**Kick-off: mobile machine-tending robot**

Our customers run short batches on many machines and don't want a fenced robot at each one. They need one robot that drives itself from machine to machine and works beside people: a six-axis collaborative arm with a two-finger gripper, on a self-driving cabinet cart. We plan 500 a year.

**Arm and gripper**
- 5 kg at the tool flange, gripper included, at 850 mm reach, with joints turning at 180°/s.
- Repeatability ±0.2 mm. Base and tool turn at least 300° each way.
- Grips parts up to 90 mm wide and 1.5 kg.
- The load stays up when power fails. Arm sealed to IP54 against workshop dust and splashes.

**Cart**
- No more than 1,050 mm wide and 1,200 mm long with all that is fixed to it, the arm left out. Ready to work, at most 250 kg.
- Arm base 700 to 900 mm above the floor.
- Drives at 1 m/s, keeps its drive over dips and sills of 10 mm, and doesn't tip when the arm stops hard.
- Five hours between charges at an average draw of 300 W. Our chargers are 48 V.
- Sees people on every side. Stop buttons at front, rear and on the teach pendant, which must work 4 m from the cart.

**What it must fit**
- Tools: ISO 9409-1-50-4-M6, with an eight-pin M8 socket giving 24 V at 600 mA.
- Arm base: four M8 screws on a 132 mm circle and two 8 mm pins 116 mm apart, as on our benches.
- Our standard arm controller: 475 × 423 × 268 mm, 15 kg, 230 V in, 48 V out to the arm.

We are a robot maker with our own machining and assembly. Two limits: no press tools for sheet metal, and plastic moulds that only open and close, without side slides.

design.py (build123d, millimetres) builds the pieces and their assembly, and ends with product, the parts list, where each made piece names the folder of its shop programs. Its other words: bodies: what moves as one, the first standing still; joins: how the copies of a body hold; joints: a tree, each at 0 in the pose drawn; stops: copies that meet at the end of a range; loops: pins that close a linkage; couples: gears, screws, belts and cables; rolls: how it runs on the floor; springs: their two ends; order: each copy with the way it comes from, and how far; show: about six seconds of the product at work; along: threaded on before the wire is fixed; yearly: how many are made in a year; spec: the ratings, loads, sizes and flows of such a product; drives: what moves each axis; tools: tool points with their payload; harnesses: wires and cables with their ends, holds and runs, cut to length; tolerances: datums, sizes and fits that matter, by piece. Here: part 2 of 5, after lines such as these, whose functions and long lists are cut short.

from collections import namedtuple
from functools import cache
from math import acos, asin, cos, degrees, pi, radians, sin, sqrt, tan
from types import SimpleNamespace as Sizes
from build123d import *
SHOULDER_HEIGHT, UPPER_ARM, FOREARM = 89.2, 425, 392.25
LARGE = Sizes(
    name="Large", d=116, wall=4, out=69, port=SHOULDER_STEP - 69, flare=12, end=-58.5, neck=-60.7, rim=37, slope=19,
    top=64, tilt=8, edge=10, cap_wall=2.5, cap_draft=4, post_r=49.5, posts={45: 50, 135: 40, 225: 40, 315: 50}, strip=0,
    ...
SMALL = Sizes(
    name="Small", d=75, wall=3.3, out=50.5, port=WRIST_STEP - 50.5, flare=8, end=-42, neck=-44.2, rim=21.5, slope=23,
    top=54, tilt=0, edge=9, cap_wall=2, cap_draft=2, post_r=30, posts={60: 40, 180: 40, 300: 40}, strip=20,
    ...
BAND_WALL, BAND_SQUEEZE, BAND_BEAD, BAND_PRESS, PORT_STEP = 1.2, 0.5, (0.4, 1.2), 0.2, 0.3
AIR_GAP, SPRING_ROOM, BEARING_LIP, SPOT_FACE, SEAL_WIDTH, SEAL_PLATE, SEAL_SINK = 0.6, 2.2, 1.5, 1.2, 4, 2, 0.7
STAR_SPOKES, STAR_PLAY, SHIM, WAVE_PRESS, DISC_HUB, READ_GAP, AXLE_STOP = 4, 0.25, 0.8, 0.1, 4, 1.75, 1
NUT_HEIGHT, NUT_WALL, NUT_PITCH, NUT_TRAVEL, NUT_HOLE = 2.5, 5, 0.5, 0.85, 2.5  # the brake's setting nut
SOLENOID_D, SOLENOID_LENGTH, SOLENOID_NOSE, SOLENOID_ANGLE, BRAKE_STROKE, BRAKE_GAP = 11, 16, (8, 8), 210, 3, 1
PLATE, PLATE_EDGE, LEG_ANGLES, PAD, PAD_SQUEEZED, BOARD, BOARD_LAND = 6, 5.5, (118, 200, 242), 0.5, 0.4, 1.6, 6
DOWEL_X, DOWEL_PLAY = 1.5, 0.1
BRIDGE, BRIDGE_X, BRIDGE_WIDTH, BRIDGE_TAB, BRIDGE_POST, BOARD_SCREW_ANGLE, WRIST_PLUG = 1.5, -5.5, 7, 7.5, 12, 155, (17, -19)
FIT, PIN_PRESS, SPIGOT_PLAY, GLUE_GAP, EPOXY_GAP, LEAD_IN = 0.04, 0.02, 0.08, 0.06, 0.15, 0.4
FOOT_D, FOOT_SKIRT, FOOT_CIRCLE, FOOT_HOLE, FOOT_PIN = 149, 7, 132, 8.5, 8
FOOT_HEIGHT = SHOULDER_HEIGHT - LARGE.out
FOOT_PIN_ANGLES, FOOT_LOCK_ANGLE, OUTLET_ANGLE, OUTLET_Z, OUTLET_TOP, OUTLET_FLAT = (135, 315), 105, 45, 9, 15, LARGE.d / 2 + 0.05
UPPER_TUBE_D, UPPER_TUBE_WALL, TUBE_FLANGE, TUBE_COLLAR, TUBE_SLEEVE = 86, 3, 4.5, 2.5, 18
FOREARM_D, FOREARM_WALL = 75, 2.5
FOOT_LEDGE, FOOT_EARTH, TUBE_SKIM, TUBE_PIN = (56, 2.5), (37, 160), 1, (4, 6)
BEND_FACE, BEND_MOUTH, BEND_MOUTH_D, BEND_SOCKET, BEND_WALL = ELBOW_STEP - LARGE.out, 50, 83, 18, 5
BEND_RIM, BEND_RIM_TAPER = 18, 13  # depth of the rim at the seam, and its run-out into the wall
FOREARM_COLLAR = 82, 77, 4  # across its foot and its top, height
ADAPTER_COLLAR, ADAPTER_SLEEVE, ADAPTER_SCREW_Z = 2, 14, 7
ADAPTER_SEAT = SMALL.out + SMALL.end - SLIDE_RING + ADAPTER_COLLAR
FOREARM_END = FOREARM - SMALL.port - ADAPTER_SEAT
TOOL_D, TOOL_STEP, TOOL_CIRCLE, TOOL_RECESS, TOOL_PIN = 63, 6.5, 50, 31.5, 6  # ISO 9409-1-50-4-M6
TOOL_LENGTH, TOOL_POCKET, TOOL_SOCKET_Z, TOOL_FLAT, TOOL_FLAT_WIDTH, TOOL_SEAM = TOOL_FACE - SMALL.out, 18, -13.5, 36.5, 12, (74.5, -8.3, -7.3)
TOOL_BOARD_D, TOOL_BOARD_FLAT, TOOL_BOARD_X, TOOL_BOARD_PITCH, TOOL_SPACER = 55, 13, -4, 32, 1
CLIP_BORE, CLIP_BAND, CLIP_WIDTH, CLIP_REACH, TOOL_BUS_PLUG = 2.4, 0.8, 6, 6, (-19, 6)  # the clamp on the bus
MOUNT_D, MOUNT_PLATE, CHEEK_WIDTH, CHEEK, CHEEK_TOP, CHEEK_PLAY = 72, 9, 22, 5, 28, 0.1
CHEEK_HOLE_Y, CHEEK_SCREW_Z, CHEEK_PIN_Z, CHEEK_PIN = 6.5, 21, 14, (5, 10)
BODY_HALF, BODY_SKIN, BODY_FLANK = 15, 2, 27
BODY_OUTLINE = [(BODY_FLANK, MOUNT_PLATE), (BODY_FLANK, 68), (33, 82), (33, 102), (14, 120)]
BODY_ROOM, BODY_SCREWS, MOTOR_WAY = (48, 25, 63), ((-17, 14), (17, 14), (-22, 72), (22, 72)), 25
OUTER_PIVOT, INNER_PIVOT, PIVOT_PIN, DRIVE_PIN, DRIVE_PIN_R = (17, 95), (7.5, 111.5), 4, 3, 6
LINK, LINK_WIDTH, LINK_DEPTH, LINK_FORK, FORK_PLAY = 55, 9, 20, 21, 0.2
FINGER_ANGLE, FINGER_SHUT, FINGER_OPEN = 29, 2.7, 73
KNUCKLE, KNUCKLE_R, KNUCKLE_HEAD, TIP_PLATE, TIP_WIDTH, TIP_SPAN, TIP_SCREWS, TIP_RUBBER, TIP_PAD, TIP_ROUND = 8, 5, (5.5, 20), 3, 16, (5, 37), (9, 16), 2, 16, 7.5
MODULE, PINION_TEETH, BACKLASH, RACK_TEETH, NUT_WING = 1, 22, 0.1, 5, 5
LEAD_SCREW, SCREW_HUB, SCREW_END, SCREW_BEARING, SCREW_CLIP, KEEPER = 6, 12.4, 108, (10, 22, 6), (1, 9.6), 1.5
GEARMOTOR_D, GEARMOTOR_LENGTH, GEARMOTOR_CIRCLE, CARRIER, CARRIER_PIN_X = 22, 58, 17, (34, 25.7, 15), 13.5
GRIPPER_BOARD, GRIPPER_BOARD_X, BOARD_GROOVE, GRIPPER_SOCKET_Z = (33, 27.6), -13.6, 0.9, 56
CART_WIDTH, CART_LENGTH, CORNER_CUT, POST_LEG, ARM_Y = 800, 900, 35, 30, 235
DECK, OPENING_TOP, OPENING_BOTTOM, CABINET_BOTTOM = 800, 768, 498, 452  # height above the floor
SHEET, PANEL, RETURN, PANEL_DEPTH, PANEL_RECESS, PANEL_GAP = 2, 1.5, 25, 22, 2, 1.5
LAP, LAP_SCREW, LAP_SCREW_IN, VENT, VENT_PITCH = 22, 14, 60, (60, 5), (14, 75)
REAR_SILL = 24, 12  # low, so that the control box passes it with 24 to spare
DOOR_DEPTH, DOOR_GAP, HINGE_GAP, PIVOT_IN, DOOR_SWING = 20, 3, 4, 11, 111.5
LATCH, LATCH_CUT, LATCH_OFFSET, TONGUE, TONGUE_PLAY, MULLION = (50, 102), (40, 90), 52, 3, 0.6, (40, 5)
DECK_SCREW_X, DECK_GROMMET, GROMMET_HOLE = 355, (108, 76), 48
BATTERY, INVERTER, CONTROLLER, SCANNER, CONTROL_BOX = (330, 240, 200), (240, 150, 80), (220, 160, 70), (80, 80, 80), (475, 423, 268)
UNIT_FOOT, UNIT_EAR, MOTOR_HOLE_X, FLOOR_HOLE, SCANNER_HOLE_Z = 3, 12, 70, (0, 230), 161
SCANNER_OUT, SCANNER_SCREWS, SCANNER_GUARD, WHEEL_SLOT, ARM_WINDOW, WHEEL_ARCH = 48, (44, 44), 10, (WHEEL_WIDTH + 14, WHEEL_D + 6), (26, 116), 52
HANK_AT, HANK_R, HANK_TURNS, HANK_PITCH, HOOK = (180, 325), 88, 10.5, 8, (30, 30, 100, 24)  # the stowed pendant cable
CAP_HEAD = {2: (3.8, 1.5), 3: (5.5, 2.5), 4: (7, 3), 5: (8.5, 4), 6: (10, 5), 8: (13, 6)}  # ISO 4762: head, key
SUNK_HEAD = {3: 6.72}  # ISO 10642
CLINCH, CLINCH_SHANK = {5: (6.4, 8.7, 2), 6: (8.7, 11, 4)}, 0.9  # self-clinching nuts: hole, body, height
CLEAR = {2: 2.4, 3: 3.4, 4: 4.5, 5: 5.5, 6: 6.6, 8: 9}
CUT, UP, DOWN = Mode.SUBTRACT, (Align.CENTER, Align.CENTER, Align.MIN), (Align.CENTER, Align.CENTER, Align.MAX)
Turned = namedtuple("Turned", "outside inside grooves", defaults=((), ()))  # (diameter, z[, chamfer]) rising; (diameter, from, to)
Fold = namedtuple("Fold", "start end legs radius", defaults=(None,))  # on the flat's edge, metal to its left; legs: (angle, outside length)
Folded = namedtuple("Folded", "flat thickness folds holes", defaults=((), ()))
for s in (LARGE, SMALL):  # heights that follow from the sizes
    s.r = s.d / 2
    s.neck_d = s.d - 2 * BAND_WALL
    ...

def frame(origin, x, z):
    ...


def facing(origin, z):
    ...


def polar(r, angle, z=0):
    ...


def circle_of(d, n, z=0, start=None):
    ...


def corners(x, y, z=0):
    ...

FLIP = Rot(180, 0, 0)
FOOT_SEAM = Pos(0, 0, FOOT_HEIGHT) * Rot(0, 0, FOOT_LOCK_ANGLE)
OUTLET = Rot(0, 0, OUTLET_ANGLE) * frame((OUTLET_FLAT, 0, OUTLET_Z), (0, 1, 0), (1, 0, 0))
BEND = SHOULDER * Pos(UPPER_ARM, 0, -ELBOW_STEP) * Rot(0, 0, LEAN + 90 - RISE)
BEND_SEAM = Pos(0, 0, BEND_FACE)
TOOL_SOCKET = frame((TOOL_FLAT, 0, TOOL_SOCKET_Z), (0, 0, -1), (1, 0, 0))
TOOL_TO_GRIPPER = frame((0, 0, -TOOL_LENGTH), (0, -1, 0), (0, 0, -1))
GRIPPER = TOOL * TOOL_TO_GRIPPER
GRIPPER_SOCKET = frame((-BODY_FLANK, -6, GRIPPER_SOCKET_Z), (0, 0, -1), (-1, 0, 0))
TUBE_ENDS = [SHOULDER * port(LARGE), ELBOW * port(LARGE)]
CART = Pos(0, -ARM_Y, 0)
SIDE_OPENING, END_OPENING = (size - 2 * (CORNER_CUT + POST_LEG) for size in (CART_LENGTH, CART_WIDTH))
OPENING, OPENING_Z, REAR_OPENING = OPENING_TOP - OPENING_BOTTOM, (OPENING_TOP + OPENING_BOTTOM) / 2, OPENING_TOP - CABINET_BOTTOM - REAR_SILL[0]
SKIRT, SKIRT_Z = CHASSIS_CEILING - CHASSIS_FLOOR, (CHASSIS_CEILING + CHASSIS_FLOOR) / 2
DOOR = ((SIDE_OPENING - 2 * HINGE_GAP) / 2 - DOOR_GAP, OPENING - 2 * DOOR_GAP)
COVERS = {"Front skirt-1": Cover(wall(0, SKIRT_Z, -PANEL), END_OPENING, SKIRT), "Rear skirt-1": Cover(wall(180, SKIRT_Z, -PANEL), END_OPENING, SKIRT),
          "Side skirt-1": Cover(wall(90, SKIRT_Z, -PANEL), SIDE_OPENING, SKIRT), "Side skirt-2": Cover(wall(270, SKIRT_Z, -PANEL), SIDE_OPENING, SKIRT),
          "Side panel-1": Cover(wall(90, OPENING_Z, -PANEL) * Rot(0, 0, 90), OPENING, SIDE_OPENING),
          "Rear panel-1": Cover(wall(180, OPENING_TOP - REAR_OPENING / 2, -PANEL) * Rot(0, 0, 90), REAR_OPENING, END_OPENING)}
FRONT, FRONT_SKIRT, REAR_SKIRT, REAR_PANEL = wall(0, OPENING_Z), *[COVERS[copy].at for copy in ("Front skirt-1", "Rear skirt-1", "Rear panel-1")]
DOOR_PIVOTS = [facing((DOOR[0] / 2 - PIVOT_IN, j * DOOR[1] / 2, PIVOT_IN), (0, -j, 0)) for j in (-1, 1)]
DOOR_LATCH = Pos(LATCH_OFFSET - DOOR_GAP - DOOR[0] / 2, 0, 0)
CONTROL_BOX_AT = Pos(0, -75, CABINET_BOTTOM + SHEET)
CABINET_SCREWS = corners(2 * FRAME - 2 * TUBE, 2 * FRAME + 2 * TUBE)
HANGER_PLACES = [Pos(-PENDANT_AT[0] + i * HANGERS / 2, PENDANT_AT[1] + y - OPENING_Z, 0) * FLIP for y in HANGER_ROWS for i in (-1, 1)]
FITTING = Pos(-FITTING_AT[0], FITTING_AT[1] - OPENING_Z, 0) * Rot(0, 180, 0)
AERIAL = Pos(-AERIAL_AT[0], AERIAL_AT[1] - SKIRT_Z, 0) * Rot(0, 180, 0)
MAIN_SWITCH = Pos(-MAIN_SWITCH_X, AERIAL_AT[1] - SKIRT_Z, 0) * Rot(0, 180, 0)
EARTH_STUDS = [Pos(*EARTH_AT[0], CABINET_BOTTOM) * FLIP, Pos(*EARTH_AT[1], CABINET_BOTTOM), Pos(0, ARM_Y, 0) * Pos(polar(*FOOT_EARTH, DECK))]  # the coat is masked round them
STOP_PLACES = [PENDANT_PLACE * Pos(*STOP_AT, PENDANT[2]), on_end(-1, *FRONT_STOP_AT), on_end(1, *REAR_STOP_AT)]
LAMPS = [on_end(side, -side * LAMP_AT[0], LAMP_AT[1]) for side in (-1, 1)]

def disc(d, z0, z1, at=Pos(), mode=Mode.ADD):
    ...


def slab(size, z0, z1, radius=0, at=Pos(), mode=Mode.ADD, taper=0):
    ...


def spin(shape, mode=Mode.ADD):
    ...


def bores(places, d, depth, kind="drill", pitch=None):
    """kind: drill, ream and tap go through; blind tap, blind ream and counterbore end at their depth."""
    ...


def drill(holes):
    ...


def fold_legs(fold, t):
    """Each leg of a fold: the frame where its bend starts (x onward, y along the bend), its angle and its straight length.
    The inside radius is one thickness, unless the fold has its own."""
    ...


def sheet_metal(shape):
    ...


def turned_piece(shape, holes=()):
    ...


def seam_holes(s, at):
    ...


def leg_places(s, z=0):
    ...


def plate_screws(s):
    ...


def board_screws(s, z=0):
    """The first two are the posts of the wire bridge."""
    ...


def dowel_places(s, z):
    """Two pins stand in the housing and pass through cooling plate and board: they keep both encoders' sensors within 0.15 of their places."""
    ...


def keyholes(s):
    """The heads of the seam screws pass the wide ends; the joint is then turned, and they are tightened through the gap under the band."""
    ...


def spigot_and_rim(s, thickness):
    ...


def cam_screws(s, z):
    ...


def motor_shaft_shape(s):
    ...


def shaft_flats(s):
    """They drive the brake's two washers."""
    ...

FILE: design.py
def motor_shaft_holes(s):
    return bores(cam_screws(s, s.cam[1]), s.cam_screw[0], 2 * s.cam_screw[0], "tap")


def make_motor_shaft(s):
    with BuildPart() as shaft:
        spin(motor_shaft_shape(s))
        extrude(shaft_flats(s), s.board - s.clutch, mode=CUT)
        drill(motor_shaft_holes(s))
    return shaft.part


def hollow_axle_shape(s):
    front, back = AXLE_STOP - s.mouth, s.out + s.axle_end
    return Turned([(s.axle_d - 0.6, front), (s.axle_d, front + 0.3), (s.axle_d, back - 0.3), (s.axle_d - 0.6, back)],
                  [(s.axle_bore, front), (s.axle_bore, back)])


def make_hollow_axle(s):
    return turned_piece(hollow_axle_shape(s))


def make_axle_bush(s):
    """It keeps the wires off the mouth of the turning axle."""
    d, bore = s.axle_bore + 0.06, s.axle_bore - 2
    return turned_piece(Turned([(d - 0.6, -5), (d, -4.5), (d, 0), (s.axle_d + 2, 0), (s.axle_d + 2, 1)], [(bore, -5), (bore, 0.3), (bore + 1.4, 1)]))


def seal_plate_shape(s):
    """It shuts the gear's grease off from motor, brake and encoder, and lies sunk, clear of the flexspline's working diaphragm."""
    d, seat, top = s.stator_d + 4 - GLUE_GAP, s.seal[1], SEAL_WIDTH + 0.8
    return Turned([(d, 0), (d, SEAL_PLATE, 0.3), (seat + 3, SEAL_PLATE), (seat + 3, top)],
                  [(seat + 0.8, 0), (seat, 0.6), (seat, SEAL_WIDTH), (seat - 2, SEAL_WIDTH), (seat - 2, top)])


def make_seal_plate(s):
    return turned_piece(seal_plate_shape(s))


def make_shaft_seal(s):
    shaft, seat = s.seal
    return turned_piece(Turned([(seat + 0.1, 0), (seat + 0.1, SEAL_WIDTH - 0.5), (seat - 0.6, SEAL_WIDTH)],
                               [(shaft + 1, 0), (shaft - 0.1, 0.6), (shaft - 0.1, 1), (shaft + 2, SEAL_WIDTH)]))


def make_stator(s):
    (low, high), coil = s.stack, s.stator_d - 2 * s.stator_rim
    return turned_piece(Turned([(coil - 2, low - s.winding), (coil, low - s.winding + 1), (coil, low), (s.stator_d, low), (s.stator_d, high, 0.3),
                                (coil, high), (coil, high + s.winding)],
                               [(s.gap_d + 2, low - s.winding), (s.gap_d, low), (s.gap_d, high), (s.gap_d + 2, high + s.winding)]))


def make_rotor(s):
    low, high = s.stack
    return turned_piece(Turned([(s.gap_d - 2 * AIR_GAP, z) for z in s.stack], [(s.rotor_bore + 1, low), (s.rotor_bore, low + 0.5), (s.rotor_bore, high)]))


def ball_track(d, width):
    return [(d, 0), (d, width / 2 - 1), (d - 1.2, width / 2), (d, width / 2 + 1), (d, width)]


def make_bearing_inner(bore, race, width):
    return turned_piece(Turned(ball_track(race, width), [(bore + 0.6, 0), (bore, 0.3), (bore, width - 0.3), (bore + 0.6, width)]))


def make_bearing_outer(d, race, width):
    return turned_piece(Turned([(d - 0.6, 0), (d, 0.3), (d, width - 0.3), (d - 0.6, width)], ball_track(race + 0.1, width)))


def brake_seat_shape(s):
    """It stands on the rear bearing's inner ring and carries the brake's springs."""
    sleeve, bore = s.race_d - 0.4, s.journal + 0.1
    return Turned([(sleeve, s.spring), (sleeve, s.clutch - SHIM), (s.clutch_d, s.clutch - SHIM), (s.clutch_d, s.clutch)],
                  [(bore + 0.6, s.spring), (bore, s.spring + 0.3), (bore, s.clutch)])


def make_brake_seat(s):
    return turned_piece(brake_seat_shape(s))


def brake_washer_shape(s):
    """Its bore fits the shaft's flats, so that the brake slips at the star's two faces and nowhere else."""
    with BuildSketch() as bore:
        Circle((s.journal + STAR_PLAY) / 2)
        Rectangle(s.clutch_d, s.flats + STAR_PLAY, mode=Mode.INTERSECT)
    with BuildSketch() as flat:
        Circle(s.clutch_d / 2)
        add(bore.sketch, mode=CUT)
    return Folded(flat.sketch, SHIM)


def make_brake_washer(s):
    return sheet_metal(brake_washer_shape(s))


def brake_nut_shape(s):
    """A pin wrench turns it until the star slips at its torque; thread lock holds it there. It lies on a keyed washer, so no slip reaches it."""
    return Turned(*[[(d, 0), (d, NUT_HEIGHT)] for d in (s.journal + 2 * NUT_WALL, s.journal)])


def brake_nut_holes(s):
    return bores(circle_of(s.journal + NUT_WALL, 4, NUT_HEIGHT), NUT_HOLE, NUT_HEIGHT)


def make_brake_nut(s):
    return turned_piece(brake_nut_shape(s), brake_nut_holes(s))


def brake_star_shape(s):
    """Springs clamp it between two hard washers. It is set to slip at 1.8 N m in a large joint and 0.3 in a small one: more than the load puts back
    through a gear without losses (1.1 and 0.11), and less than the gear bears (2.8 and 0.53). With an oil film (friction 0.1 to 0.2) that takes
    600 to 300 N and 165 to 82 N, which the nut reaches 0.3 below and 0.55 above its place as drawn.
    It is light, and its tapered spokes spring along their whole length when the pin falls in at full speed."""
    root, tip = (width / 2 for width in s.spoke)
    with BuildSketch() as flat:
        Circle(s.clutch_d / 2)
        with PolarLocations(0, STAR_SPOKES):
            Polygon((s.clutch_d / 2 - 1, -root), (s.star_tip, -tip), (s.star_tip, tip), (s.clutch_d / 2 - 1, root), align=None)
        fillet([v for v in flat.vertices() if Vector(v).length < s.star_tip - 1], s.spoke_root)
        Circle((s.journal + STAR_PLAY) / 2, mode=CUT)
    return Folded(flat.sketch, s.star_t)


def make_brake_star(s):
    return sheet_metal(brake_star_shape(s))


def solenoid_place(s):
    return Pos(polar(s.pin_r, SOLENOID_ANGLE, s.plate))


def make_brake_solenoid(s):
    nose, length = SOLENOID_NOSE
    with BuildPart() as case:
        spin(Turned([(nose, -length), (nose, 0), (SOLENOID_D, 0), (SOLENOID_D, SOLENOID_LENGTH)]))
        disc(s.pin_d + 0.06, -length, 11, mode=CUT)
        disc(7.1, 5 - BRAKE_STROKE, 11, mode=CUT)
    return case.part


def make_brake_pin(s):
    """Drawn pulled in: the brake is off."""
    tip = s.star + s.star_t + BRAKE_GAP - s.plate
    return turned_piece(Turned([(s.pin_d - 0.6, tip), (s.pin_d, tip + 0.3), (s.pin_d, 5), (7, 5), (7, 11)]))


def disc_screw(s):
    """It lets the disc come off for work on the brake."""
    return facing((-s.disc_bore / 2 - 3, 0, s.disc + 1.6), (-1, 0, 0))


def encoder_disc_holes(s):
    return bores([disc_screw(s)], 2, 3.2, "tap")


def make_motor_encoder_disc(s):
    low, high, hub, bore = s.disc, s.disc + DISC_HUB, s.disc_bore + 6, s.disc_bore + FIT
    return turned_piece(Turned([(hub, low), (hub, high - 0.8), (s.disc_d, high - 0.8), (s.disc_d, high)], [(bore, low), (bore, high)]), encoder_disc_holes(s))


def encoder_screw(s):
    """It sets the ring's gap, and lets it come off for a change of board."""
    return Rot(0, 0, 150) * facing((s.axle_d / 2 + 3, 0, s.magnet + 3.8), (1, 0, 0))


def encoder_ring_holes(s):
    return bores([encoder_screw(s) * Pos(0, 0, 0.5)], 2, 3.7, "tap")


def make_output_encoder_ring(s):
    return turned_piece(Turned([(s.magnet_d, s.magnet), (s.magnet_d, s.magnet + 2), (s.axle_d + 7, s.magnet + 2), (s.axle_d + 7, s.axle_end - 0.3)],
                               [(s.axle_d + FIT, s.magnet), (s.axle_d + FIT, s.axle_end - 0.3)]), encoder_ring_holes(s))


def board_blank(s):
    with BuildSketch() as blank:
        Circle(s.board_d / 2)
        with Locations(*[Rot(0, 0, angle) * Pos(s.post_r + 5, 0, 0) for angle in s.posts]):
            SlotCenterToCenter(10, 8.4, mode=CUT)
    return blank.sketch


def cooling_plate_outline(s):
    blank = board_blank(s)
    with BuildSketch() as outline:
        add(blank)
        Circle(s.disc_d / 2 + 1, mode=CUT)
        with Locations((PLATE_EDGE + s.r, 0)):
            Rectangle(s.d, s.d, mode=CUT)
    return outline.sketch


def cooling_plate_holes(s):
    legs = leg_places(s, s.plate)
    return (bores(legs, CLEAR[s.m], s.plate - s.deck[1]) + bores(legs, CAP_HEAD[s.m][0] + 0.5, s.plate - plate_screws(s)[0].position.Z, "counterbore")
            + bores([solenoid_place(s)], SOLENOID_NOSE[0], PLATE, "tap", 0.75) + bores(board_screws(s, s.board), 3, PLATE + PAD_SQUEEZED, "tap")
            + bores(dowel_places(s, s.plate), s.dowel[0] + DOWEL_PLAY, PLATE, "ream"))


def make_cooling_plate(s):
    """Screwed to the housing by itself. The board lies on three lands, which set the squeeze of the pad."""
    with BuildPart() as plate:
        extrude(Pos(0, 0, s.plate - PLATE) * cooling_plate_outline(s), PLATE)
        disc(s.leg_d, s.deck[1], s.plate - PLATE, at=leg_places(s))
        disc(BOARD_LAND, s.plate, s.board, at=board_screws(s))
        drill(cooling_plate_holes(s))
    return plate.part


def thermal_pad_shape(s):
    outline = cooling_plate_outline(s)
    with BuildSketch() as flat:
        add(outline)
        with Locations(Rot(0, 0, SOLENOID_ANGLE) * Pos(s.pin_r - 5, 0, 0)):
            SlotCenterToCenter(10, SOLENOID_D + 1, mode=CUT)
        land = board_screws(s)[2].position
        SlotCenterPoint(land * 1.2, land, BOARD_LAND + 1, mode=CUT)
        with Locations(*[(BRIDGE_X + 6, j * (s.leg_r + 5.5)) for j in (-1, 1)]):  # clear of bridge posts and dowels
            RectangleRounded(20, 20, 3.5, mode=CUT)
    return Folded(flat.sketch, PAD)


def make_thermal_pad(s):
    return sheet_metal(thermal_pad_shape(s))


def make_drive_board(s):
    with BuildPart() as board:
        extrude(board_blank(s), BOARD)
        slab((s.r, s.d), 0, BOARD, at=Pos(s.board_notch + s.r / 2, 0, 0), mode=CUT)
        disc(s.axle_d + 2, 0, BOARD, mode=CUT)
        disc(SOLENOID_D + 1, 0, BOARD, at=Pos(polar(s.pin_r, SOLENOID_ANGLE)), mode=CUT)
        disc(3.2, 0, BOARD, at=board_screws(s), mode=CUT)
        disc(s.dowel[0] + DOWEL_PLAY, 0, BOARD, at=dowel_places(s, 0), mode=CUT)
    return board.part


def wire_bridge_shape(s):
    """The bus leads are tied to its two tabs, one over the axle and one over the port, so that no twist or pull reaches their plugs."""
    posts, (y, width), edge = board_screws(s, BRIDGE)[:2], s.bridge_arm, s.bundle / 2 + 2 * BRIDGE
    tip = s.riser - edge
    with BuildSketch() as flat:
        for side, post in zip((-1, 1), posts):
            root, foot = Vector(edge + BRIDGE_WIDTH / 2, side * BRIDGE_WIDTH), Vector(BRIDGE_X, post.position.Y)
            SlotCenterPoint((root + foot) / 2, foot, BRIDGE_WIDTH)
        with Locations((edge + BRIDGE_WIDTH / 2, 0)):
            Rectangle(BRIDGE_WIDTH, 2 * BRIDGE_WIDTH)
        with Locations(((edge + tip) / 2, y)):
            Rectangle(tip - edge, width)
    tabs = [Fold(*ends, [(90, BRIDGE_TAB)]) for ends in (((edge, width / 2), (edge, -width / 2)), ((tip, y - width / 2), (tip, y + width / 2)))]
    return Folded(flat.sketch, BRIDGE, tabs, bores(posts, 3.2, BRIDGE))


def make_wire_bridge(s):
    return sheet_metal(wire_bridge_shape(s))


# ================================================================ Foot, tubes, elbow bend, tool flange
FOOT_SHAPE = Turned([(FOOT_D - 1, 0), (FOOT_D, 0.5), (FOOT_D, FOOT_SKIRT), (FOOT_D - 3, FOOT_SKIRT + 1.5), (FOOT_CIRCLE, FOOT_SKIRT + 2),
                     (LARGE.d + 6, FOOT_HEIGHT - 6.5), (LARGE.d, FOOT_HEIGHT - 6), (LARGE.d, FOOT_HEIGHT)],
                    [(FOOT_LEDGE[0], 0), FOOT_LEDGE, (LARGE.pilot, FOOT_LEDGE[1]), (LARGE.pilot, FOOT_HEIGHT - LEAD_IN), (LARGE.pilot + 2 * LEAD_IN, FOOT_HEIGHT)])
FOOT_BOLTS = circle_of(FOOT_CIRCLE, 4, start=0)
FOOT_PINS = [Pos(polar(FOOT_CIRCLE / 2 - 8, angle)) for angle in FOOT_PIN_ANGLES]
FOOT_HOLES = (seam_holes(LARGE, FOOT_SEAM) + bores([p * Pos(0, 0, FOOT_SKIRT) for p in FOOT_BOLTS], FOOT_HOLE, FOOT_SKIRT)
              + bores([p * FLIP for p in FOOT_PINS], FOOT_PIN, 7, "blind ream") + bores([OUTLET], 12, 11.5, "tap")
              + bores([Pos(polar(*FOOT_EARTH, FOOT_LEDGE[1]))], 5, FOOT_LEDGE[1]))


def foot_bolt_seats():
    with BuildSketch(Plane.XY.offset(FOOT_SKIRT)) as seats:
        with PolarLocations(FOOT_CIRCLE / 2 + 8, 4):
            SlotCenterToCenter(16, 15)
    return seats.sketch


def foot_outlet():
    with BuildSketch() as notch:
        with Locations(Rot(0, 0, OUTLET_ANGLE) * Pos(OUTLET_FLAT + 15, 0, 0)):
            RectangleRounded(30, 28, 4.5)
    return notch.sketch


def make_foot():
    with BuildPart() as foot:
        spin(FOOT_SHAPE)
        extrude(foot_bolt_seats(), FOOT_HEIGHT, mode=CUT)
        extrude(foot_outlet(), OUTLET_TOP, mode=CUT)
        drill(FOOT_HOLES)
    return foot.part


TUBE_SEAT, TUBE_BORE = TUBE_FLANGE + TUBE_COLLAR, UPPER_TUBE_D - 2 * UPPER_TUBE_WALL
UPPER_TUBE_LENGTH = UPPER_ARM - 2 * (LARGE.port + TUBE_SEAT)
TUBE_SOCKET = TUBE_BORE + TUBE_SKIM  # the tubes' ends are machined; a pin through each bonded lap sets the axes parallel and backs up the epoxy
TUBE_FLANGE_SHAPE = Turned([*spigot_and_rim(LARGE, TUBE_FLANGE), (UPPER_TUBE_D + 7, TUBE_FLANGE), (UPPER_TUBE_D + 2, TUBE_SEAT), (TUBE_SOCKET - EPOXY_GAP, TUBE_SEAT),
                            (TUBE_SOCKET - EPOXY_GAP, TUBE_SEAT + TUBE_SLEEVE - 1), (TUBE_SOCKET - 2, TUBE_SEAT + TUBE_SLEEVE)],
                           [(TUBE_BORE + 4, -LARGE.spigot), (TUBE_BORE - 7, 1), (TUBE_BORE - 7, TUBE_SEAT + TUBE_SLEEVE)])
TUBE_SCREWS = circle_of(LARGE.seam_circle, LARGE.n, TUBE_FLANGE)
TUBE_PINS = [facing((UPPER_TUBE_D / 2, 0, z), (1, 0, 0)) for z in (TUBE_SLEEVE / 2, UPPER_TUBE_LENGTH - TUBE_SLEEVE / 2)]
TUBE_FLANGE_HOLES = (bores(TUBE_SCREWS, CLEAR[LARGE.m], TUBE_FLANGE)
                     + bores([facing((TUBE_SOCKET / 2, 0, TUBE_SEAT + TUBE_SLEEVE / 2), (1, 0, 0))], TUBE_PIN[0] - PIN_PRESS, 4.2, "ream"))
UPPER_TUBE_SHAPE = Turned([(UPPER_TUBE_D, 0), (UPPER_TUBE_D, UPPER_TUBE_LENGTH)],
                          [(TUBE_SOCKET, 0), (TUBE_SOCKET, TUBE_SLEEVE), (TUBE_BORE, TUBE_SLEEVE + 1), (TUBE_BORE, UPPER_TUBE_LENGTH - TUBE_SLEEVE - 1),
                           (TUBE_SOCKET, UPPER_TUBE_LENGTH - TUBE_SLEEVE), (TUBE_SOCKET, UPPER_TUBE_LENGTH)])
UPPER_TUBE_HOLES = bores(TUBE_PINS, TUBE_PIN[0] + FIT, UPPER_TUBE_WALL, "ream")
UPPER_TUBE_AT = TUBE_ENDS[0] * Pos(0, 0, TUBE_SEAT)


def make_tube_flange():
    return turned_piece(TUBE_FLANGE_SHAPE, TUBE_FLANGE_HOLES)


def make_upper_tube():
    return turned_piece(UPPER_TUBE_SHAPE, UPPER_TUBE_HOLES)


BEND_SOCKET_AT, BEND_SOCKET_D = frame((BEND_MOUTH, 0, 0), (0, 0, 1), (1, 0, 0)), FOREARM_D - TUBE_SKIM
BEND_PIN = facing((BEND_MOUTH - BEND_SOCKET / 2, 0, -BEND_MOUTH_D / 2), (0, 0, -1))


def bend_form(inset=0):
    """Round sections that fan through a quarter turn from the elbow's seam to the forearm's socket."""
    r, mouth = LARGE.r - PORT_STEP, BEND_MOUTH_D / 2
    with BuildPart() as form:
        for k in range(9):
            turn, share = k * pi / 16, k / 8
            full = 1 + 0.02 * sin(2 * turn)
            outer = Vector(BEND_MOUTH - (BEND_MOUTH + r) * cos(turn) * full, 0, BEND_FACE - (BEND_FACE + mouth) * sin(turn) * full)
            inner = Vector(r + (BEND_MOUTH - r) * share ** 4, 0, BEND_FACE + (mouth - BEND_FACE) * share)
            with BuildSketch(Plane((outer + inner) / 2, x_dir=inner - outer, z_dir=(inner - outer).cross(Vector(0, 1, 0)))):
                Circle((inner - outer).length / 2 - inset)
        loft()
    return form.part


def bend_rim():
    """The rim for the seam screws and the forearm's socket, grown together. Under the screws' holes the rim runs on unbroken, and carries the riser's feed all round."""
    bore, low, outside = LARGE.pilot - 3, BEND_FACE - BEND_RIM - BEND_RIM_TAPER, LARGE.d + 20
    with BuildPart() as rim:
        spin(Turned([(outside, low), (outside, BEND_FACE + 1)], [(LARGE.d, low), (bore, BEND_FACE - BEND_RIM), (bore, BEND_FACE + 1)]))
        slab((2 * BEND_FACE, outside), -BEND_SOCKET, 0, at=BEND_SOCKET_AT)
        disc(bore, -LARGE.d, LARGE.d, mode=CUT)
        disc(BEND_MOUTH_D + 8, -BEND_SOCKET, 1, BEND_SOCKET_AT)
        disc(FOREARM_D - 3, -BEND_SOCKET, LARGE.r, BEND_SOCKET_AT, CUT)
    return rim.part


def bend_room():
    form, rim = bend_form(BEND_WALL), bend_rim()
    with BuildPart() as room:
        add(form)
        add(rim, mode=CUT)
    return room.part


BEND_HOLES = seam_holes(LARGE, BEND_SEAM) + bores([BEND_PIN], TUBE_PIN[0] - PIN_PRESS, 4.8, "ream")


def make_elbow_bend():
    form, room = bend_form(), bend_room()
    with BuildPart() as bend:
        add(form)
        add(room, mode=CUT)
        disc(LARGE.pilot, -LARGE.spigot - 0.5, 1, at=BEND_SEAM, mode=CUT)
        disc(BEND_SOCKET_D, -BEND_SOCKET, 1, at=BEND_SOCKET_AT, mode=CUT)
        drill(BEND_HOLES)
    return bend.part


FOREARM_LENGTH, FOREARM_BORE = FOREARM_END - BEND_MOUTH + BEND_SOCKET, FOREARM_D - 2 * FOREARM_WALL
FOREARM_SCREWS = [p * Rot(0, 90, 0) for p in circle_of(FOREARM_D, 2, ADAPTER_SCREW_Z, 0)]
FOREARM_SOCKET, FOREARM_SPIGOT = FOREARM_BORE + TUBE_SKIM, BEND_SOCKET_D - EPOXY_GAP
FOREARM_SHAPE = Turned([(FOREARM_D, 0), (FOREARM_D, FOREARM_LENGTH - BEND_SOCKET - 0.8), (FOREARM_SPIGOT, FOREARM_LENGTH - BEND_SOCKET - 0.3),
                        (FOREARM_SPIGOT, FOREARM_LENGTH - 0.5), (FOREARM_SPIGOT - 1, FOREARM_LENGTH)],
                       [(FOREARM_SOCKET, 0), (FOREARM_SOCKET, ADAPTER_SLEEVE), (FOREARM_BORE, ADAPTER_SLEEVE + 1), (FOREARM_BORE, FOREARM_LENGTH)])
FOREARM_HOLES = (bores(FOREARM_SCREWS, CLEAR[3], FOREARM_WALL + 0.2)
                 + bores([facing((FOREARM_SPIGOT / 2, 0, FOREARM_LENGTH - BEND_SOCKET / 2), (1, 0, 0))], TUBE_PIN[0] + FIT, FOREARM_WALL, "ream"))
WRIST_ADAPTER_SHAPE = Turned([*spigot_and_rim(SMALL, ADAPTER_SEAT), (FOREARM_SOCKET - EPOXY_GAP, ADAPTER_SEAT),
                              (FOREARM_SOCKET - EPOXY_GAP, ADAPTER_SEAT + ADAPTER_SLEEVE - 1), (FOREARM_SOCKET - 2, ADAPTER_SEAT + ADAPTER_SLEEVE)],
                             [(SMALL.pilot - 7, -SMALL.spigot), (SMALL.pilot - 7, ADAPTER_SEAT), (FOREARM_BORE - 11, ADAPTER_SEAT + 3),
                              (FOREARM_BORE - 11, ADAPTER_SEAT + ADAPTER_SLEEVE)],
                             [(SMALL.pilot - 2, SMALL.flange, SMALL.out + SMALL.neck),
                              (SMALL.d - 2 * (BAND_WALL + BAND_BEAD[0]), SMALL.flange, ADAPTER_SEAT - ADAPTER_COLLAR)])
WRIST_ADAPTER_HOLES = bores([Pos(0, 0, ADAPTER_SEAT) * p * Pos(0, 0, (FOREARM_SOCKET - FOREARM_D) / 2) for p in FOREARM_SCREWS], 3, 6.2, "tap")
LAP_PINS = [UPPER_TUBE_AT * p for p in TUBE_PINS] + [BEND * BEND_PIN * Pos(0, 0, -0.6)]


def make_forearm_tube():
    with BuildPart() as tube:
        spin(FOREARM_SHAPE)
        drill(FOREARM_HOLES)
        with Locations(*[p * Pos(0, 0, 0.5) for p in FOREARM_SCREWS]):
            Cone(1, SUNK_HEAD[3] / 2 + 0.5, SUNK_HEAD[3] / 2 - 0.5, align=DOWN, mode=CUT)
    return tube.part


FOREARM_COLLAR_SHAPE = Turned([(FOREARM_COLLAR[0], 0), (FOREARM_COLLAR[0], 1), FOREARM_COLLAR[1:]], [(FOREARM_D + 2 * EPOXY_GAP, z) for z in (0, FOREARM_COLLAR[2])])


def make_forearm_collar():
    """It covers the bond line where the tube enters the bend."""
    return turned_piece(FOREARM_COLLAR_SHAPE)


def make_wrist_adapter():
    with BuildPart() as adapter:
        spin(WRIST_ADAPTER_SHAPE)
        extrude(keyholes(SMALL), SMALL.flange, dir=(0, 0, 1), mode=CUT)
        drill(WRIST_ADAPTER_HOLES)
    return adapter.part


TOOL_FLANGE_SHAPE = Turned([(TOOL_D - 1, -TOOL_LENGTH), (TOOL_D, 0.5 - TOOL_LENGTH), (TOOL_D, TOOL_STEP - TOOL_LENGTH),
                            (SMALL.d, TOOL_STEP - TOOL_LENGTH, 1.5), (SMALL.d, -0.3), (SMALL.d - 0.6, 0)],
                           [(TOOL_RECESS + 1, -TOOL_LENGTH), (TOOL_RECESS, 0.5 - TOOL_LENGTH), (TOOL_RECESS, TOOL_STEP - TOOL_LENGTH),
                            (0, TOOL_STEP - TOOL_LENGTH), (0, -TOOL_POCKET), (SMALL.pilot, -TOOL_POCKET), (SMALL.pilot, -0.3), (SMALL.pilot + 0.6, 0)], [TOOL_SEAM])
TOOL_BOLTS, TOOL_DOWEL = circle_of(TOOL_CIRCLE, 4), Pos(0, -TOOL_CIRCLE / 2, 0)
TOOL_BOARD_SCREWS = [Pos(TOOL_BOARD_X, j * TOOL_BOARD_PITCH / 2, -TOOL_POCKET) for j in (-1, 1)]
CLIP_SCREW = Vector(TOOL_BOARD_X, -TOOL_BOARD_PITCH / 2)
BUS_CLIP = TOOL_BOARD_SCREWS[0] * Pos(0, 0, TOOL_SPACER + BOARD) * Rot(0, 0, -degrees(acos(CLIP_SCREW.X / CLIP_SCREW.length) + asin(CLIP_REACH / CLIP_SCREW.length)))  # its loop points at the axis
TOOL_FLANGE_HOLES = (seam_holes(SMALL, Pos()) + bores([TOOL_TO_GRIPPER * p for p in TOOL_BOLTS], 6, 8.5, "blind tap")
                     + bores([TOOL_TO_GRIPPER * TOOL_DOWEL], TOOL_PIN, 6.5, "blind ream") + bores(TOOL_BOARD_SCREWS, 3, 4.6, "blind tap")
                     + bores([TOOL_SOCKET], 8, 8.5, "tap", 0.5))


def make_tool_flange():
    with BuildPart() as flange:
        spin(TOOL_FLANGE_SHAPE)
        slab((TOOL_FLAT_WIDTH, 30), 0, 2, at=TOOL_SOCKET, mode=CUT)
        drill(TOOL_FLANGE_HOLES)
    return flange.part


def make_tool_board():
    with BuildPart() as board:
        disc(TOOL_BOARD_D, 0, BOARD)
        split(bisect_by=Plane.YZ.offset(TOOL_BOARD_FLAT), keep=Keep.BOTTOM)
        disc(3.2, TOOL_POCKET, TOOL_POCKET + BOARD, at=TOOL_BOARD_SCREWS, mode=CUT)
    return board.part


# ================================================================ Gripper
def across(x, z, y=0, side=1):
    """A place on the gripper whose z points through its thickness."""
    return frame((x, y, z), (1, 0, 0), (0, side, 0))


def on_flank(side, y, z, out=0):
    """A place on one of the body's narrow sides."""
    return facing((side * (BODY_FLANK + out), y, z), (side, 0, 0))


GEARMOTOR_Z = BODY_ROOM[2]
MOUNT_WELL = GEARMOTOR_Z - GEARMOTOR_LENGTH - 1  # the floor under the motor's tail
MOUNT_SHAPE = Turned([(TOOL_RECESS - 1, -3), (TOOL_RECESS - FIT, -2.5), (TOOL_RECESS - FIT, 0), (MOUNT_D, 0, 0.5), (MOUNT_D, CHEEK_TOP)])
MOUNT_SEAT = 3
CHEEK_PLACES = [on_flank(i, j * CHEEK_HOLE_Y, CHEEK_SCREW_Z, CHEEK) for i in (-1, 1) for j in (-1, 1)]
CHEEK_PINS = [on_flank(i, i * CHEEK_HOLE_Y, CHEEK_PIN_Z, CHEEK) for i in (-1, 1)]  # one in each shell keeps the body on the plate; a screw in its end draws it out
MOUNT_HOLES = (bores([p * Pos(0, 0, MOUNT_PLATE) for p in TOOL_BOLTS], CLEAR[6], MOUNT_PLATE)
               + bores([p * Pos(0, 0, MOUNT_PLATE) for p in TOOL_BOLTS], 11, MOUNT_PLATE - MOUNT_SEAT, "counterbore")
               + bores([TOOL_DOWEL * Pos(0, 0, MOUNT_PLATE)], TOOL_PIN - PIN_PRESS, MOUNT_PLATE, "ream") + bores(CHEEK_PLACES, CLEAR[4], CHEEK)
               + bores(CHEEK_PINS, CHEEK_PIN[0] - PIN_PRESS, CHEEK, "ream"))


def make_gripper_mount():
    with BuildPart() as mount:
        spin(MOUNT_SHAPE)
        disc(MOUNT_D + 2, MOUNT_PLATE, CHEEK_TOP, mode=CUT)
        for side in (-1, 1):
            slab((CHEEK - CHEEK_PLAY / 2, CHEEK_WIDTH), MOUNT_PLATE, CHEEK_TOP, 1, at=Pos(side * (BODY_FLANK + CHEEK / 2 + CHEEK_PLAY / 4), 0, 0))
        disc(MOTOR_WAY, MOUNT_WELL, MOUNT_PLATE, mode=CUT)
        drill(MOUNT_HOLES)
    return mount.part


PIVOTS = [(i * x, z) for x, z in (OUTER_PIVOT, INNER_PIVOT) for i in (1, -1)]
CARRIER_TOP, CARRIER_PINS = GEARMOTOR_Z + CARRIER[2], [(i * CARRIER_PIN_X, GEARMOTOR_Z + 4) for i in (-1, 1)]
BODY_MOUTH = CARRIER_TOP + 3


def gripper_shell_holes(side):
    """The lower shell has the threads and the socket and grips the pins; the upper one slips over them and has the screws' heads."""
    def outside(points):
        return [across(x, z, side * BODY_HALF, side) for x, z in points]

    holes = (bores(outside(PIVOTS), PIVOT_PIN + (FIT if side > 0 else -PIN_PRESS), BODY_HALF - LINK_DEPTH / 2, "ream")
             + bores(outside(CARRIER_PINS), PIVOT_PIN + FIT, BODY_SKIN, "ream")
             + bores([on_flank(i, side * CHEEK_HOLE_Y, CHEEK_SCREW_Z) for i in (-1, 1)], 4, 8.5, "blind tap")
             + bores([on_flank(side, side * CHEEK_HOLE_Y, CHEEK_PIN_Z)], CHEEK_PIN[0] + FIT, CHEEK_PIN[1] - CHEEK + 0.5, "blind ream"))
    if side > 0:
        return holes + bores(outside(BODY_SCREWS), CLEAR[3], BODY_HALF) + bores(outside(BODY_SCREWS), 6, 4, "counterbore")
    return holes + bores([across(x, z) for x, z in BODY_SCREWS], 3, 6.5, "blind tap") + bores([GRIPPER_SOCKET], 8, 3, "tap", 0.5)

def make_gripper_shell(side):
    width, rear, front = BODY_ROOM
    depth = BODY_HALF - BODY_SKIN
    with BuildPart() as shell:
        with BuildSketch(Plane.XZ) as outline:
            Polygon(*BODY_OUTLINE, *[(-x, z) for x, z in BODY_OUTLINE[::-1]], align=None)
            fillet([v for v in outline.vertices() if v.Y > MOUNT_PLATE + 1], 6)
            chamfer(outline.vertices().group_by(Axis.Y)[0], 1)
        extrude(amount=BODY_HALF, dir=(0, side, 0))
        slab((width, front - rear), 0, depth, 3.5, across(0, (front + rear) / 2, 0, side), CUT)
        slab((MOTOR_WAY, 2 * rear), 0, depth, 0, across(0, rear, 0, side), CUT)
        slab((CARRIER[0] + 0.4, CARRIER[2] + 12), 0, depth, 3.5, across(0, front + CARRIER[2] / 2, 0, side), CUT)
        slab((100, 60), 0, (LINK_DEPTH + FORK_PLAY) / 2, 0, across(0, BODY_MOUTH + 30, 0, side), CUT)
        slab((BOARD + 0.2, GRIPPER_BOARD[0] + 2), 0, depth + BOARD_GROOVE, 0.85, across(GRIPPER_BOARD_X - BOARD / 2, (front + rear) / 2, 0, side), CUT)
        drill(gripper_shell_holes(side))
    return shell.part


GEARMOTOR_SCREWS = circle_of(GEARMOTOR_CIRCLE, 4, GEARMOTOR_Z + 2)
SCREW_BEARING_Z, HUB_SCREW_Z = CARRIER_TOP - SCREW_BEARING[2], GEARMOTOR_Z + 6.2
KEEPER_SCREWS = [Pos(i * (CARRIER[0] / 2 - 3), 0, 0) for i in (-1, 1)]
CARRIER_HOLES = (bores(GEARMOTOR_SCREWS, CLEAR[2], 2) + bores(circle_of(GEARMOTOR_CIRCLE, 4, SCREW_BEARING_Z), 4.2, SCREW_BEARING_Z - GEARMOTOR_Z - 2, "counterbore")
                 + bores([across(x, z, -CARRIER[1] / 2, -1) for x, z in CARRIER_PINS], PIVOT_PIN - PIN_PRESS, CARRIER[1], "ream")
                 + bores([p * Pos(0, 0, CARRIER_TOP) for p in KEEPER_SCREWS], 3, 5.5, "blind tap")
                 + bores([across(0, HUB_SCREW_Z, -CARRIER[1] / 2, -1)], 3.5, 3.2) + bores([Pos(0, 0, GEARMOTOR_Z + 2)], 12.1, 2))


def make_screw_carrier():
    """The 6900 bearing lies between its shoulder and the keeper, and takes the grip's 420 N of thrust off the gear motor."""
    with BuildPart() as carrier:
        slab(CARRIER, GEARMOTOR_Z, CARRIER_TOP, 0.5)
        disc(SCREW_BEARING[1] - 2.4, GEARMOTOR_Z + 2, CARRIER_TOP, mode=CUT)
        disc(SCREW_BEARING[1], SCREW_BEARING_Z, CARRIER_TOP, mode=CUT)
        drill(CARRIER_HOLES)
    return carrier.part


def bearing_keeper_shape():
    with BuildSketch() as flat:
        RectangleRounded(CARRIER[0], CARRIER[1] - 1, 3)
    return Folded(flat.sketch, KEEPER, (), through([Pos()], SCREW_BEARING[1] - 3, KEEPER) + through(KEEPER_SCREWS, 3.2, KEEPER))


def make_bearing_keeper():
    return sheet_metal(bearing_keeper_shape())


GEARMOTOR_HOLES = bores(circle_of(GEARMOTOR_CIRCLE, 4, GEARMOTOR_Z), 2, 4, "tap")


def make_gripper_motor():
    return turned_piece(Turned([(GEARMOTOR_D, GEARMOTOR_Z - GEARMOTOR_LENGTH), (GEARMOTOR_D, GEARMOTOR_Z), (12, GEARMOTOR_Z), (12, GEARMOTOR_Z + 2)]),
                        GEARMOTOR_HOLES + bores([Pos(0, 0, GEARMOTOR_Z + 2)], 4.04, 10, "counterbore"))


def make_gripper_motor_shaft():
    with BuildPart() as shaft:
        disc(3.98, GEARMOTOR_Z - 8, GEARMOTOR_Z + 12)
        slab((4, 1), GEARMOTOR_Z + 4, GEARMOTOR_Z + 12, at=Pos(0, -2, 0), mode=CUT)
    return shaft.part


SCREW_START, SCREW_JOURNAL = CARRIER_TOP + 2, SCREW_BEARING[0] + 0.01
LEAD_SCREW_SHAPE = Turned([(SCREW_HUB - 0.6, GEARMOTOR_Z + 3), (SCREW_HUB, GEARMOTOR_Z + 3.3), (SCREW_HUB, SCREW_BEARING_Z), (SCREW_JOURNAL, SCREW_BEARING_Z),
                           (SCREW_JOURNAL, SCREW_START, 0.3), (LEAD_SCREW, SCREW_START), (LEAD_SCREW, SCREW_END - 0.7), (LEAD_SCREW - 1.4, SCREW_END)], (),
                          [(SCREW_CLIP[1], CARRIER_TOP - 0.05, CARRIER_TOP + SCREW_CLIP[0] + 0.05), (LEAD_SCREW - 1.4, SCREW_START, SCREW_START + 2)])
LEAD_SCREW_HOLES = (bores([Pos(0, 0, GEARMOTOR_Z + 3) * FLIP], 4, 9.6, "blind ream")
                    + bores([across(0, HUB_SCREW_Z, -SCREW_HUB / 2, -1)], 3, 5, "tap"))


def make_lead_screw():
    """M6 x 1 in a greased bronze nut: with a lead angle of 3.4 degrees it locks down to a friction of 0.05, so the grip holds without power."""
    return turned_piece(LEAD_SCREW_SHAPE, LEAD_SCREW_HOLES)


PINION_R, TOOTH_PITCH = PINION_TEETH * MODULE / 2, pi * MODULE
RACK_X, RACK_LENGTH = OUTER_PIVOT[0] - PINION_R, RACK_TEETH * TOOTH_PITCH - 0.7
MID_STROKE = (FINGER_SHUT + FINGER_OPEN) / 2 - FINGER_ANGLE  # where the nut's middle tooth lies between the pinions
RACK_NUT_Z = OUTER_PIVOT[1] - radians(MID_STROKE) * PINION_R
RACK_NUT_HOLES = bores([Pos(0, 0, RACK_LENGTH / 2)], LEAD_SCREW, RACK_LENGTH, "tap")


def rack_nut_blank():
    with BuildPart() as blank:
        Box(2 * (RACK_X + MODULE), KNUCKLE, RACK_LENGTH)
        Box(NUT_WING, LINK_DEPTH, RACK_LENGTH)
    return blank.part


def make_rack_nut():
    """A rack on each side turns a finger; its wings slide between the shells."""
    blank, root, tip = rack_nut_blank(), RACK_X - 1.25 * MODULE, RACK_X + MODULE
    narrow, wide = (TOOTH_PITCH / 4 + (x - RACK_X) * tan(radians(20)) for x in (root, tip))
    with BuildPart() as nut:
        add(blank)
        with BuildSketch(Plane.XZ):
            with Locations(*[Rot(0, 0, turn) * Pos(0, (k - RACK_TEETH / 2) * TOOTH_PITCH, 0) for turn in (0, 180) for k in range(RACK_TEETH + 1)]):
                Polygon((root, -narrow), (tip, -wide), (tip, wide), (root, narrow), align=None)
        extrude(amount=KNUCKLE, both=True, mode=CUT)
        drill(RACK_NUT_HOLES)
    return nut.part


PINION_BLANK = Turned([(2 * (PINION_R + MODULE), z) for z in (-KNUCKLE / 2, KNUCKLE / 2)])
PINION_TURN = 180 / PINION_TEETH - MID_STROKE
PINION_HOLES = (bores([Pos(0, 0, KNUCKLE / 2)], PIVOT_PIN + 0.05, KNUCKLE, "ream")
                + bores([Pos(polar(DRIVE_PIN_R, FINGER_ANGLE - 90 - PINION_TURN, KNUCKLE / 2))], DRIVE_PIN - PIN_PRESS, KNUCKLE, "ream"))


def make_finger_pinion():
    base, root, tip = PINION_R * cos(radians(20)), PINION_R - 1.25 * MODULE, PINION_R + MODULE

    def half_tooth(r):
        angle = acos(min(base / r, 1))
        return degrees((TOOTH_PITCH / 2 - BACKLASH) / (2 * PINION_R) + tan(radians(20)) - radians(20) - tan(angle) + angle)

    with BuildPart() as pinion:
        with BuildSketch():
            with BuildLine():
                for k in range(PINION_TEETH):
                    middle, step = 360 * k / PINION_TEETH, 360 / PINION_TEETH
                    for side in (-1, 1):
                        flank = [polar(r, middle + side * half_tooth(r)) for r in (root, base, PINION_R, tip)]
                        Line(*flank[:2])
                        ThreePointArc(*flank[1:])
                    ThreePointArc(*[polar(tip, middle + i * half_tooth(tip)) for i in (-1, 0, 1)])
                    Line(polar(root, middle + half_tooth(root)), polar(root, middle + step - half_tooth(root)))
            make_face()
        extrude(amount=KNUCKLE / 2, both=True)
        drill(PINION_HOLES)
    return pinion.part


LINK_HOLES = (bores([across(0, z, LINK_DEPTH / 2) for z in (0, LINK)], PIVOT_PIN + 0.05, LINK_DEPTH, "ream")
              + bores([across(0, z, LINK_DEPTH / 2) for z in (DRIVE_PIN_R, LINK - DRIVE_PIN_R)], DRIVE_PIN - PIN_PRESS, LINK_DEPTH, "ream"))


def link_forks():
    with BuildSketch(Plane.YZ) as forks:
        with Locations((0, 0), (0, LINK)):
            RectangleRounded(KNUCKLE + FORK_PLAY, 2 * LINK_FORK, 3.2)
    return forks.sketch


def make_finger_link():
    with BuildPart() as link:
        with BuildSketch(Plane.XZ):
            SlotCenterPoint((0, LINK / 2), (0, LINK), LINK_WIDTH)
        extrude(amount=LINK_DEPTH / 2, both=True)
        extrude(link_forks(), LINK_WIDTH, both=True, mode=CUT)
        drill(LINK_HOLES)
    return link.part


KNUCKLE_HEEL = (OUTER_PIVOT[0] - INNER_PIVOT[0], OUTER_PIVOT[1] - INNER_PIVOT[1])
TIP_PLACE = frame((-KNUCKLE_R, 0, 0), (0, 0, 1), (-1, 0, 0))
KNUCKLE_HOLES = (bores([across(x, z, KNUCKLE / 2) for x, z in ((0, 0), KNUCKLE_HEEL)], PIVOT_PIN - PIN_PRESS, KNUCKLE, "ream")
                 + bores([TIP_PLACE * Pos(z, 0, 0) for z in TIP_SCREWS], 3, 2 * KNUCKLE_R, "tap"))


def make_finger_knuckle():
    with BuildPart() as knuckle:
        with BuildSketch(Plane.XZ) as outline:
            SlotCenterPoint(Vector(KNUCKLE_HEEL) / 2, KNUCKLE_HEEL, 2 * KNUCKLE_R)
            Rectangle(2 * KNUCKLE_R, KNUCKLE_HEAD[0], align=(Align.CENTER, Align.MIN))
            fillet(outline.vertices().sort_by_distance((KNUCKLE_R, 1.5, 0))[0], 6)
        extrude(amount=KNUCKLE / 2, both=True)
        slab((2 * KNUCKLE_R, LINK_DEPTH), *KNUCKLE_HEAD)
        drill(KNUCKLE_HOLES)
    return knuckle.part


def fingertip_shape():
    with BuildSketch() as flat:
        with Locations((sum(TIP_SPAN) / 2, 0)):
            RectangleRounded(TIP_SPAN[1] - TIP_SPAN[0], TIP_WIDTH, TIP_ROUND)
    return Folded(flat.sketch, TIP_PLATE, (), bores([Pos(z, 0, TIP_PLATE) for z in TIP_SCREWS], CLEAR[3], TIP_PLATE))


def make_fingertip():
    return sheet_metal(fingertip_shape())


def finger_pad_skin():
    with BuildPart() as skin:
        slab((2 * (TIP_PAD + TIP_RUBBER), TIP_WIDTH + 2 * TIP_RUBBER), -TIP_RUBBER, TIP_PLATE + TIP_RUBBER, TIP_ROUND + TIP_RUBBER, Pos(TIP_SPAN[1] - TIP_PAD, 0, 0))
        fillet(skin.edges().filter_by(Plane.XY), 1)
        split(bisect_by=Plane.YZ.offset(TIP_SPAN[1] - TIP_PAD))
    return skin.part


def make_finger_pad():
    skin = finger_pad_skin()
    with BuildPart() as pad:
        add(skin)
        extrude(fingertip_shape().flat, TIP_PLATE, mode=CUT)
    return pad.part


FINGERS = [GRIPPER, GRIPPER * Rot(0, 0, 180)]
OUTER_LINKS, INNER_LINKS = ([f * Pos(x, 0, z) * Rot(0, FINGER_ANGLE, 0) for f in FINGERS] for x, z in (OUTER_PIVOT, INNER_PIVOT))
KNUCKLES = [p * Pos(0, 0, LINK) * Rot(0, -FINGER_ANGLE, 0) for p in INNER_LINKS]
PINIONS = [f * across(*OUTER_PIVOT) * Rot(0, 0, PINION_TURN) for f in FINGERS]
GRIPPER_BOARD_AT = GRIPPER * frame((GRIPPER_BOARD_X, 0, (BODY_ROOM[1] + BODY_ROOM[2]) / 2), (0, 0, 1), (-1, 0, 0))


def make_gripper_board():
    with BuildPart() as board:
        slab(GRIPPER_BOARD, 0, BOARD, 1)
    return board.part


# ================================================================ Cabinet and chassis
def cart_outline(inset=0):
    with BuildSketch() as outline:
        Rectangle(CART_WIDTH - 2 * inset, CART_LENGTH - 2 * inset)
        chamfer(outline.vertices(), CORNER_CUT)
    return outline.sketch


def four_folds(x, y, span_x, span_y, legs):
    a, b = span_x / 2, span_y / 2
    return [Fold((-a, -y), (a, -y), legs), Fold((a, y), (-a, y), legs), Fold((x, -b), (x, b), legs), Fold((-x, b), (-x, -b), legs)]


def through(places, d, thickness, kind="drill"):
    return bores([Pos(p.position.X, p.position.Y, thickness) for p in places], d, thickness, kind)


def cover_screws(cover):
    return [p * FLIP for p in corners(cover.across + 2 * LAP_SCREW, cover.along - 2 * LAP_SCREW_IN)]


def pan_shape(place, apron, holes, sill=None):
    """Deck or floor: an apron with a return stands on each side, between the corner posts. sill: the rear one's sizes, if they differ."""
    x, y, outline = CART_WIDTH / 2 - 2 * SHEET, CART_LENGTH / 2 - 2 * SHEET, cart_outline()
    with BuildSketch() as flat:
        add(outline)
        for turn, edge, span in ((0, x, SIDE_OPENING), (90, y, END_OPENING), (180, x, SIDE_OPENING), (270, y, END_OPENING)):
            with Locations(Rot(0, 0, turn) * Pos(edge + 2 * SHEET, 0, 0)):
                Rectangle(4 * SHEET, span, mode=CUT)
                with GridLocations(0, span + SHEET, 1, 2):
                    SlotOverall(6 * SHEET, SHEET, mode=CUT)
    pivots = [Pos(PIVOT_IN - CART_WIDTH / 2, j * (SIDE_OPENING / 2 - HINGE_GAP - PIVOT_IN), apron) for j in (-1, 1)]
    screws = [place.inverse() * COVERS[copy].at * p * Pos(0, 0, -PANEL) for copy in ("Side panel-1", "Rear panel-1") for p in cover_screws(COVERS[copy])]
    folds = four_folds(x, y, END_OPENING, SIDE_OPENING, [(90, apron), (90, RETURN)])
    if sill:
        folds[1] = folds[1]._replace(legs=[(90, length) for length in sill])
    return Folded(flat.sketch, SHEET, folds,
                  holes + bores(pivots, CLINCH[5][0], SHEET) + bores([p for p in screws if p.position.Z < apron], 3.3, SHEET))


DECK_PLACE, FLOOR_PLACE = CART * Pos(0, 0, DECK) * FLIP, CART * Pos(0, 0, CABINET_BOTTOM)
DECK_GROMMETS = [Pos(i * DECK_GROMMET[0], DECK_GROMMET[1], 0) for i in (-1, 1)]
DECK_SCREWS = [Pos(i * DECK_SCREW_X, 0, 0) for i in (-1, 1)]


def deck_shape():
    """Drawn face down, as it is bent."""
    return pan_shape(DECK_PLACE, DECK - OPENING_TOP,
                     [hole for places, d in ((FOOT_BOLTS + FOOT_PINS + DECK_SCREWS, CLEAR[8]), (DECK_GROMMETS, GROMMET_HOLE))
                      for hole in through([FLIP * Pos(0, ARM_Y, 0) * p for p in places], d, SHEET)])


def unit_screws(size):
    return corners(size[0] + 2 * UNIT_EAR, size[1] - 2 * UNIT_EAR, UNIT_FOOT)


FLOOR_SCREWS = CABINET_SCREWS + [CONTROL_BOX_AT * p for p in unit_screws(CONTROL_BOX)]


def cabinet_floor_shape():
    return pan_shape(FLOOR_PLACE, OPENING_BOTTOM - CABINET_BOTTOM,
                     through(FLOOR_SCREWS, CLEAR[6], SHEET) + through([Pos(FLOOR_HOLE)], GROMMET_HOLE, SHEET) + through(EARTH_STUDS[1:2], 5, SHEET), REAR_SILL)


def corner_post_shape(low, high, screws=()):
    """low, high, screws: heights from the middle of the opening beside it."""
    half, legs = CORNER_CUT / sqrt(2) - 2 * SHEET * tan(pi / 8), [(45, POST_LEG), (90, RETURN)]
    folds, holes = [Fold((half, low), (half, high), legs), Fold((-half, high), (-half, low), legs)], []
    with BuildSketch() as flat:
        with Locations((0, (low + high) / 2)):
            Rectangle(2 * half, high - low)
    for fold in folds:
        _, leg, _, straight = next(fold_legs(fold, SHEET))
        holes += bores([leg * Pos(straight + 2 * SHEET - LAP_SCREW, abs(fold.start[1]) + y, SHEET) for y in screws], 3.3, SHEET)
    return Folded(flat.sketch, SHEET, folds, holes)


def cabinet_post_shape():
    return corner_post_shape(CABINET_BOTTOM + SHEET - OPENING_Z, DECK - SHEET - OPENING_Z)


def chassis_post_shape():
    return corner_post_shape(-SKIRT / 2, SKIRT / 2, (LAP_SCREW_IN - SKIRT / 2, SKIRT / 2 - LAP_SCREW_IN))


def scanner_post_shape():
    post = chassis_post_shape()
    return post._replace(holes=post.holes + through([Pos(0, SCANNER_HOLE_Z - SKIRT_Z, 0)], 25, SHEET))


def tray_shape(width, height, depth, holes, window=None):
    x, y = width / 2 - 2 * PANEL, height / 2 - 2 * PANEL
    with BuildSketch() as flat:
        Rectangle(2 * x, 2 * y)
        if window:
            with Locations(window):
                Rectangle(*LATCH_CUT, mode=CUT)
    return Folded(flat.sketch, PANEL, four_folds(x, y, 2 * x, 2 * y, [(90, depth)]), holes)


def front_panel_shape():
    return tray_shape(END_OPENING, OPENING - 2 * PANEL_GAP, PANEL_DEPTH, through(HANGER_PLACES, CLINCH[5][0], PANEL) + through([FITTING], 25.4, PANEL))


def cover_shape(copy, holes=(), vented=False):
    """Screwed on from outside; two folded edges stiffen it and stand in the opening."""
    cover = COVERS[copy]
    x, y = cover.across / 2 - PANEL_GAP, cover.along / 2 - PANEL_GAP - 2 * PANEL
    with BuildSketch() as flat:
        RectangleRounded(cover.across + 2 * LAP, 2 * y, 4)
        if vented:
            with GridLocations(*VENT_PITCH, 14, 3):
                SlotOverall(*VENT, rotation=90, mode=CUT)
    return Folded(flat.sketch, PANEL, four_folds(x, y, 2 * x, 2 * y, [(90, PANEL_DEPTH)])[:2], through(cover_screws(cover), 5.5, PANEL) + list(holes))


def rear_panel_shape():
    return cover_shape("Rear panel-1", through([REAR_PANEL.inverse() * STOP_PLACES[2]], 16.4, PANEL), vented=True)


def side_panel_shape():
    return cover_shape("Side panel-1", vented=True)


def front_skirt_shape():
    return cover_shape("Front skirt-1", through([AERIAL] + [FRONT_SKIRT.inverse() * p for p in (STOP_PLACES[1], LAMPS[0])], 16.4, PANEL))


def rear_skirt_shape():
    return cover_shape("Rear skirt-1", through([AERIAL, MAIN_SWITCH, REAR_SKIRT.inverse() * LAMPS[1]], 16.4, PANEL))


def side_skirt_shape():
    return cover_shape("Side skirt-1")


def wheel_arch_shape():
    """Welded tight over the wheel's slot and the window that the swing arm rises into."""
    return tray_shape(WHEEL_SLOT[0] + ARM_WINDOW[0] + 6, WHEEL_SLOT[1] + 6, WHEEL_ARCH, ())


def cable_hook_shape():
    width, back, depth, lip = HOOK
    with BuildSketch() as flat:
        Rectangle(width, back, align=(Align.CENTER, Align.MIN))
    return Folded(flat.sketch, SHEET, [Fold((-width / 2, 0), (width / 2, 0), [(90, depth), (90, lip)])])


def door_shape():
    return tray_shape(*DOOR, DOOR_DEPTH, bores([p * Pos(0, 0, PANEL) for p in DOOR_PIVOTS], 8, PANEL), DOOR_LATCH)


def mullion_shape():
    with BuildSketch() as flat:
        Rectangle(MULLION[0], OPENING)
    return Folded(flat.sketch, MULLION[1])
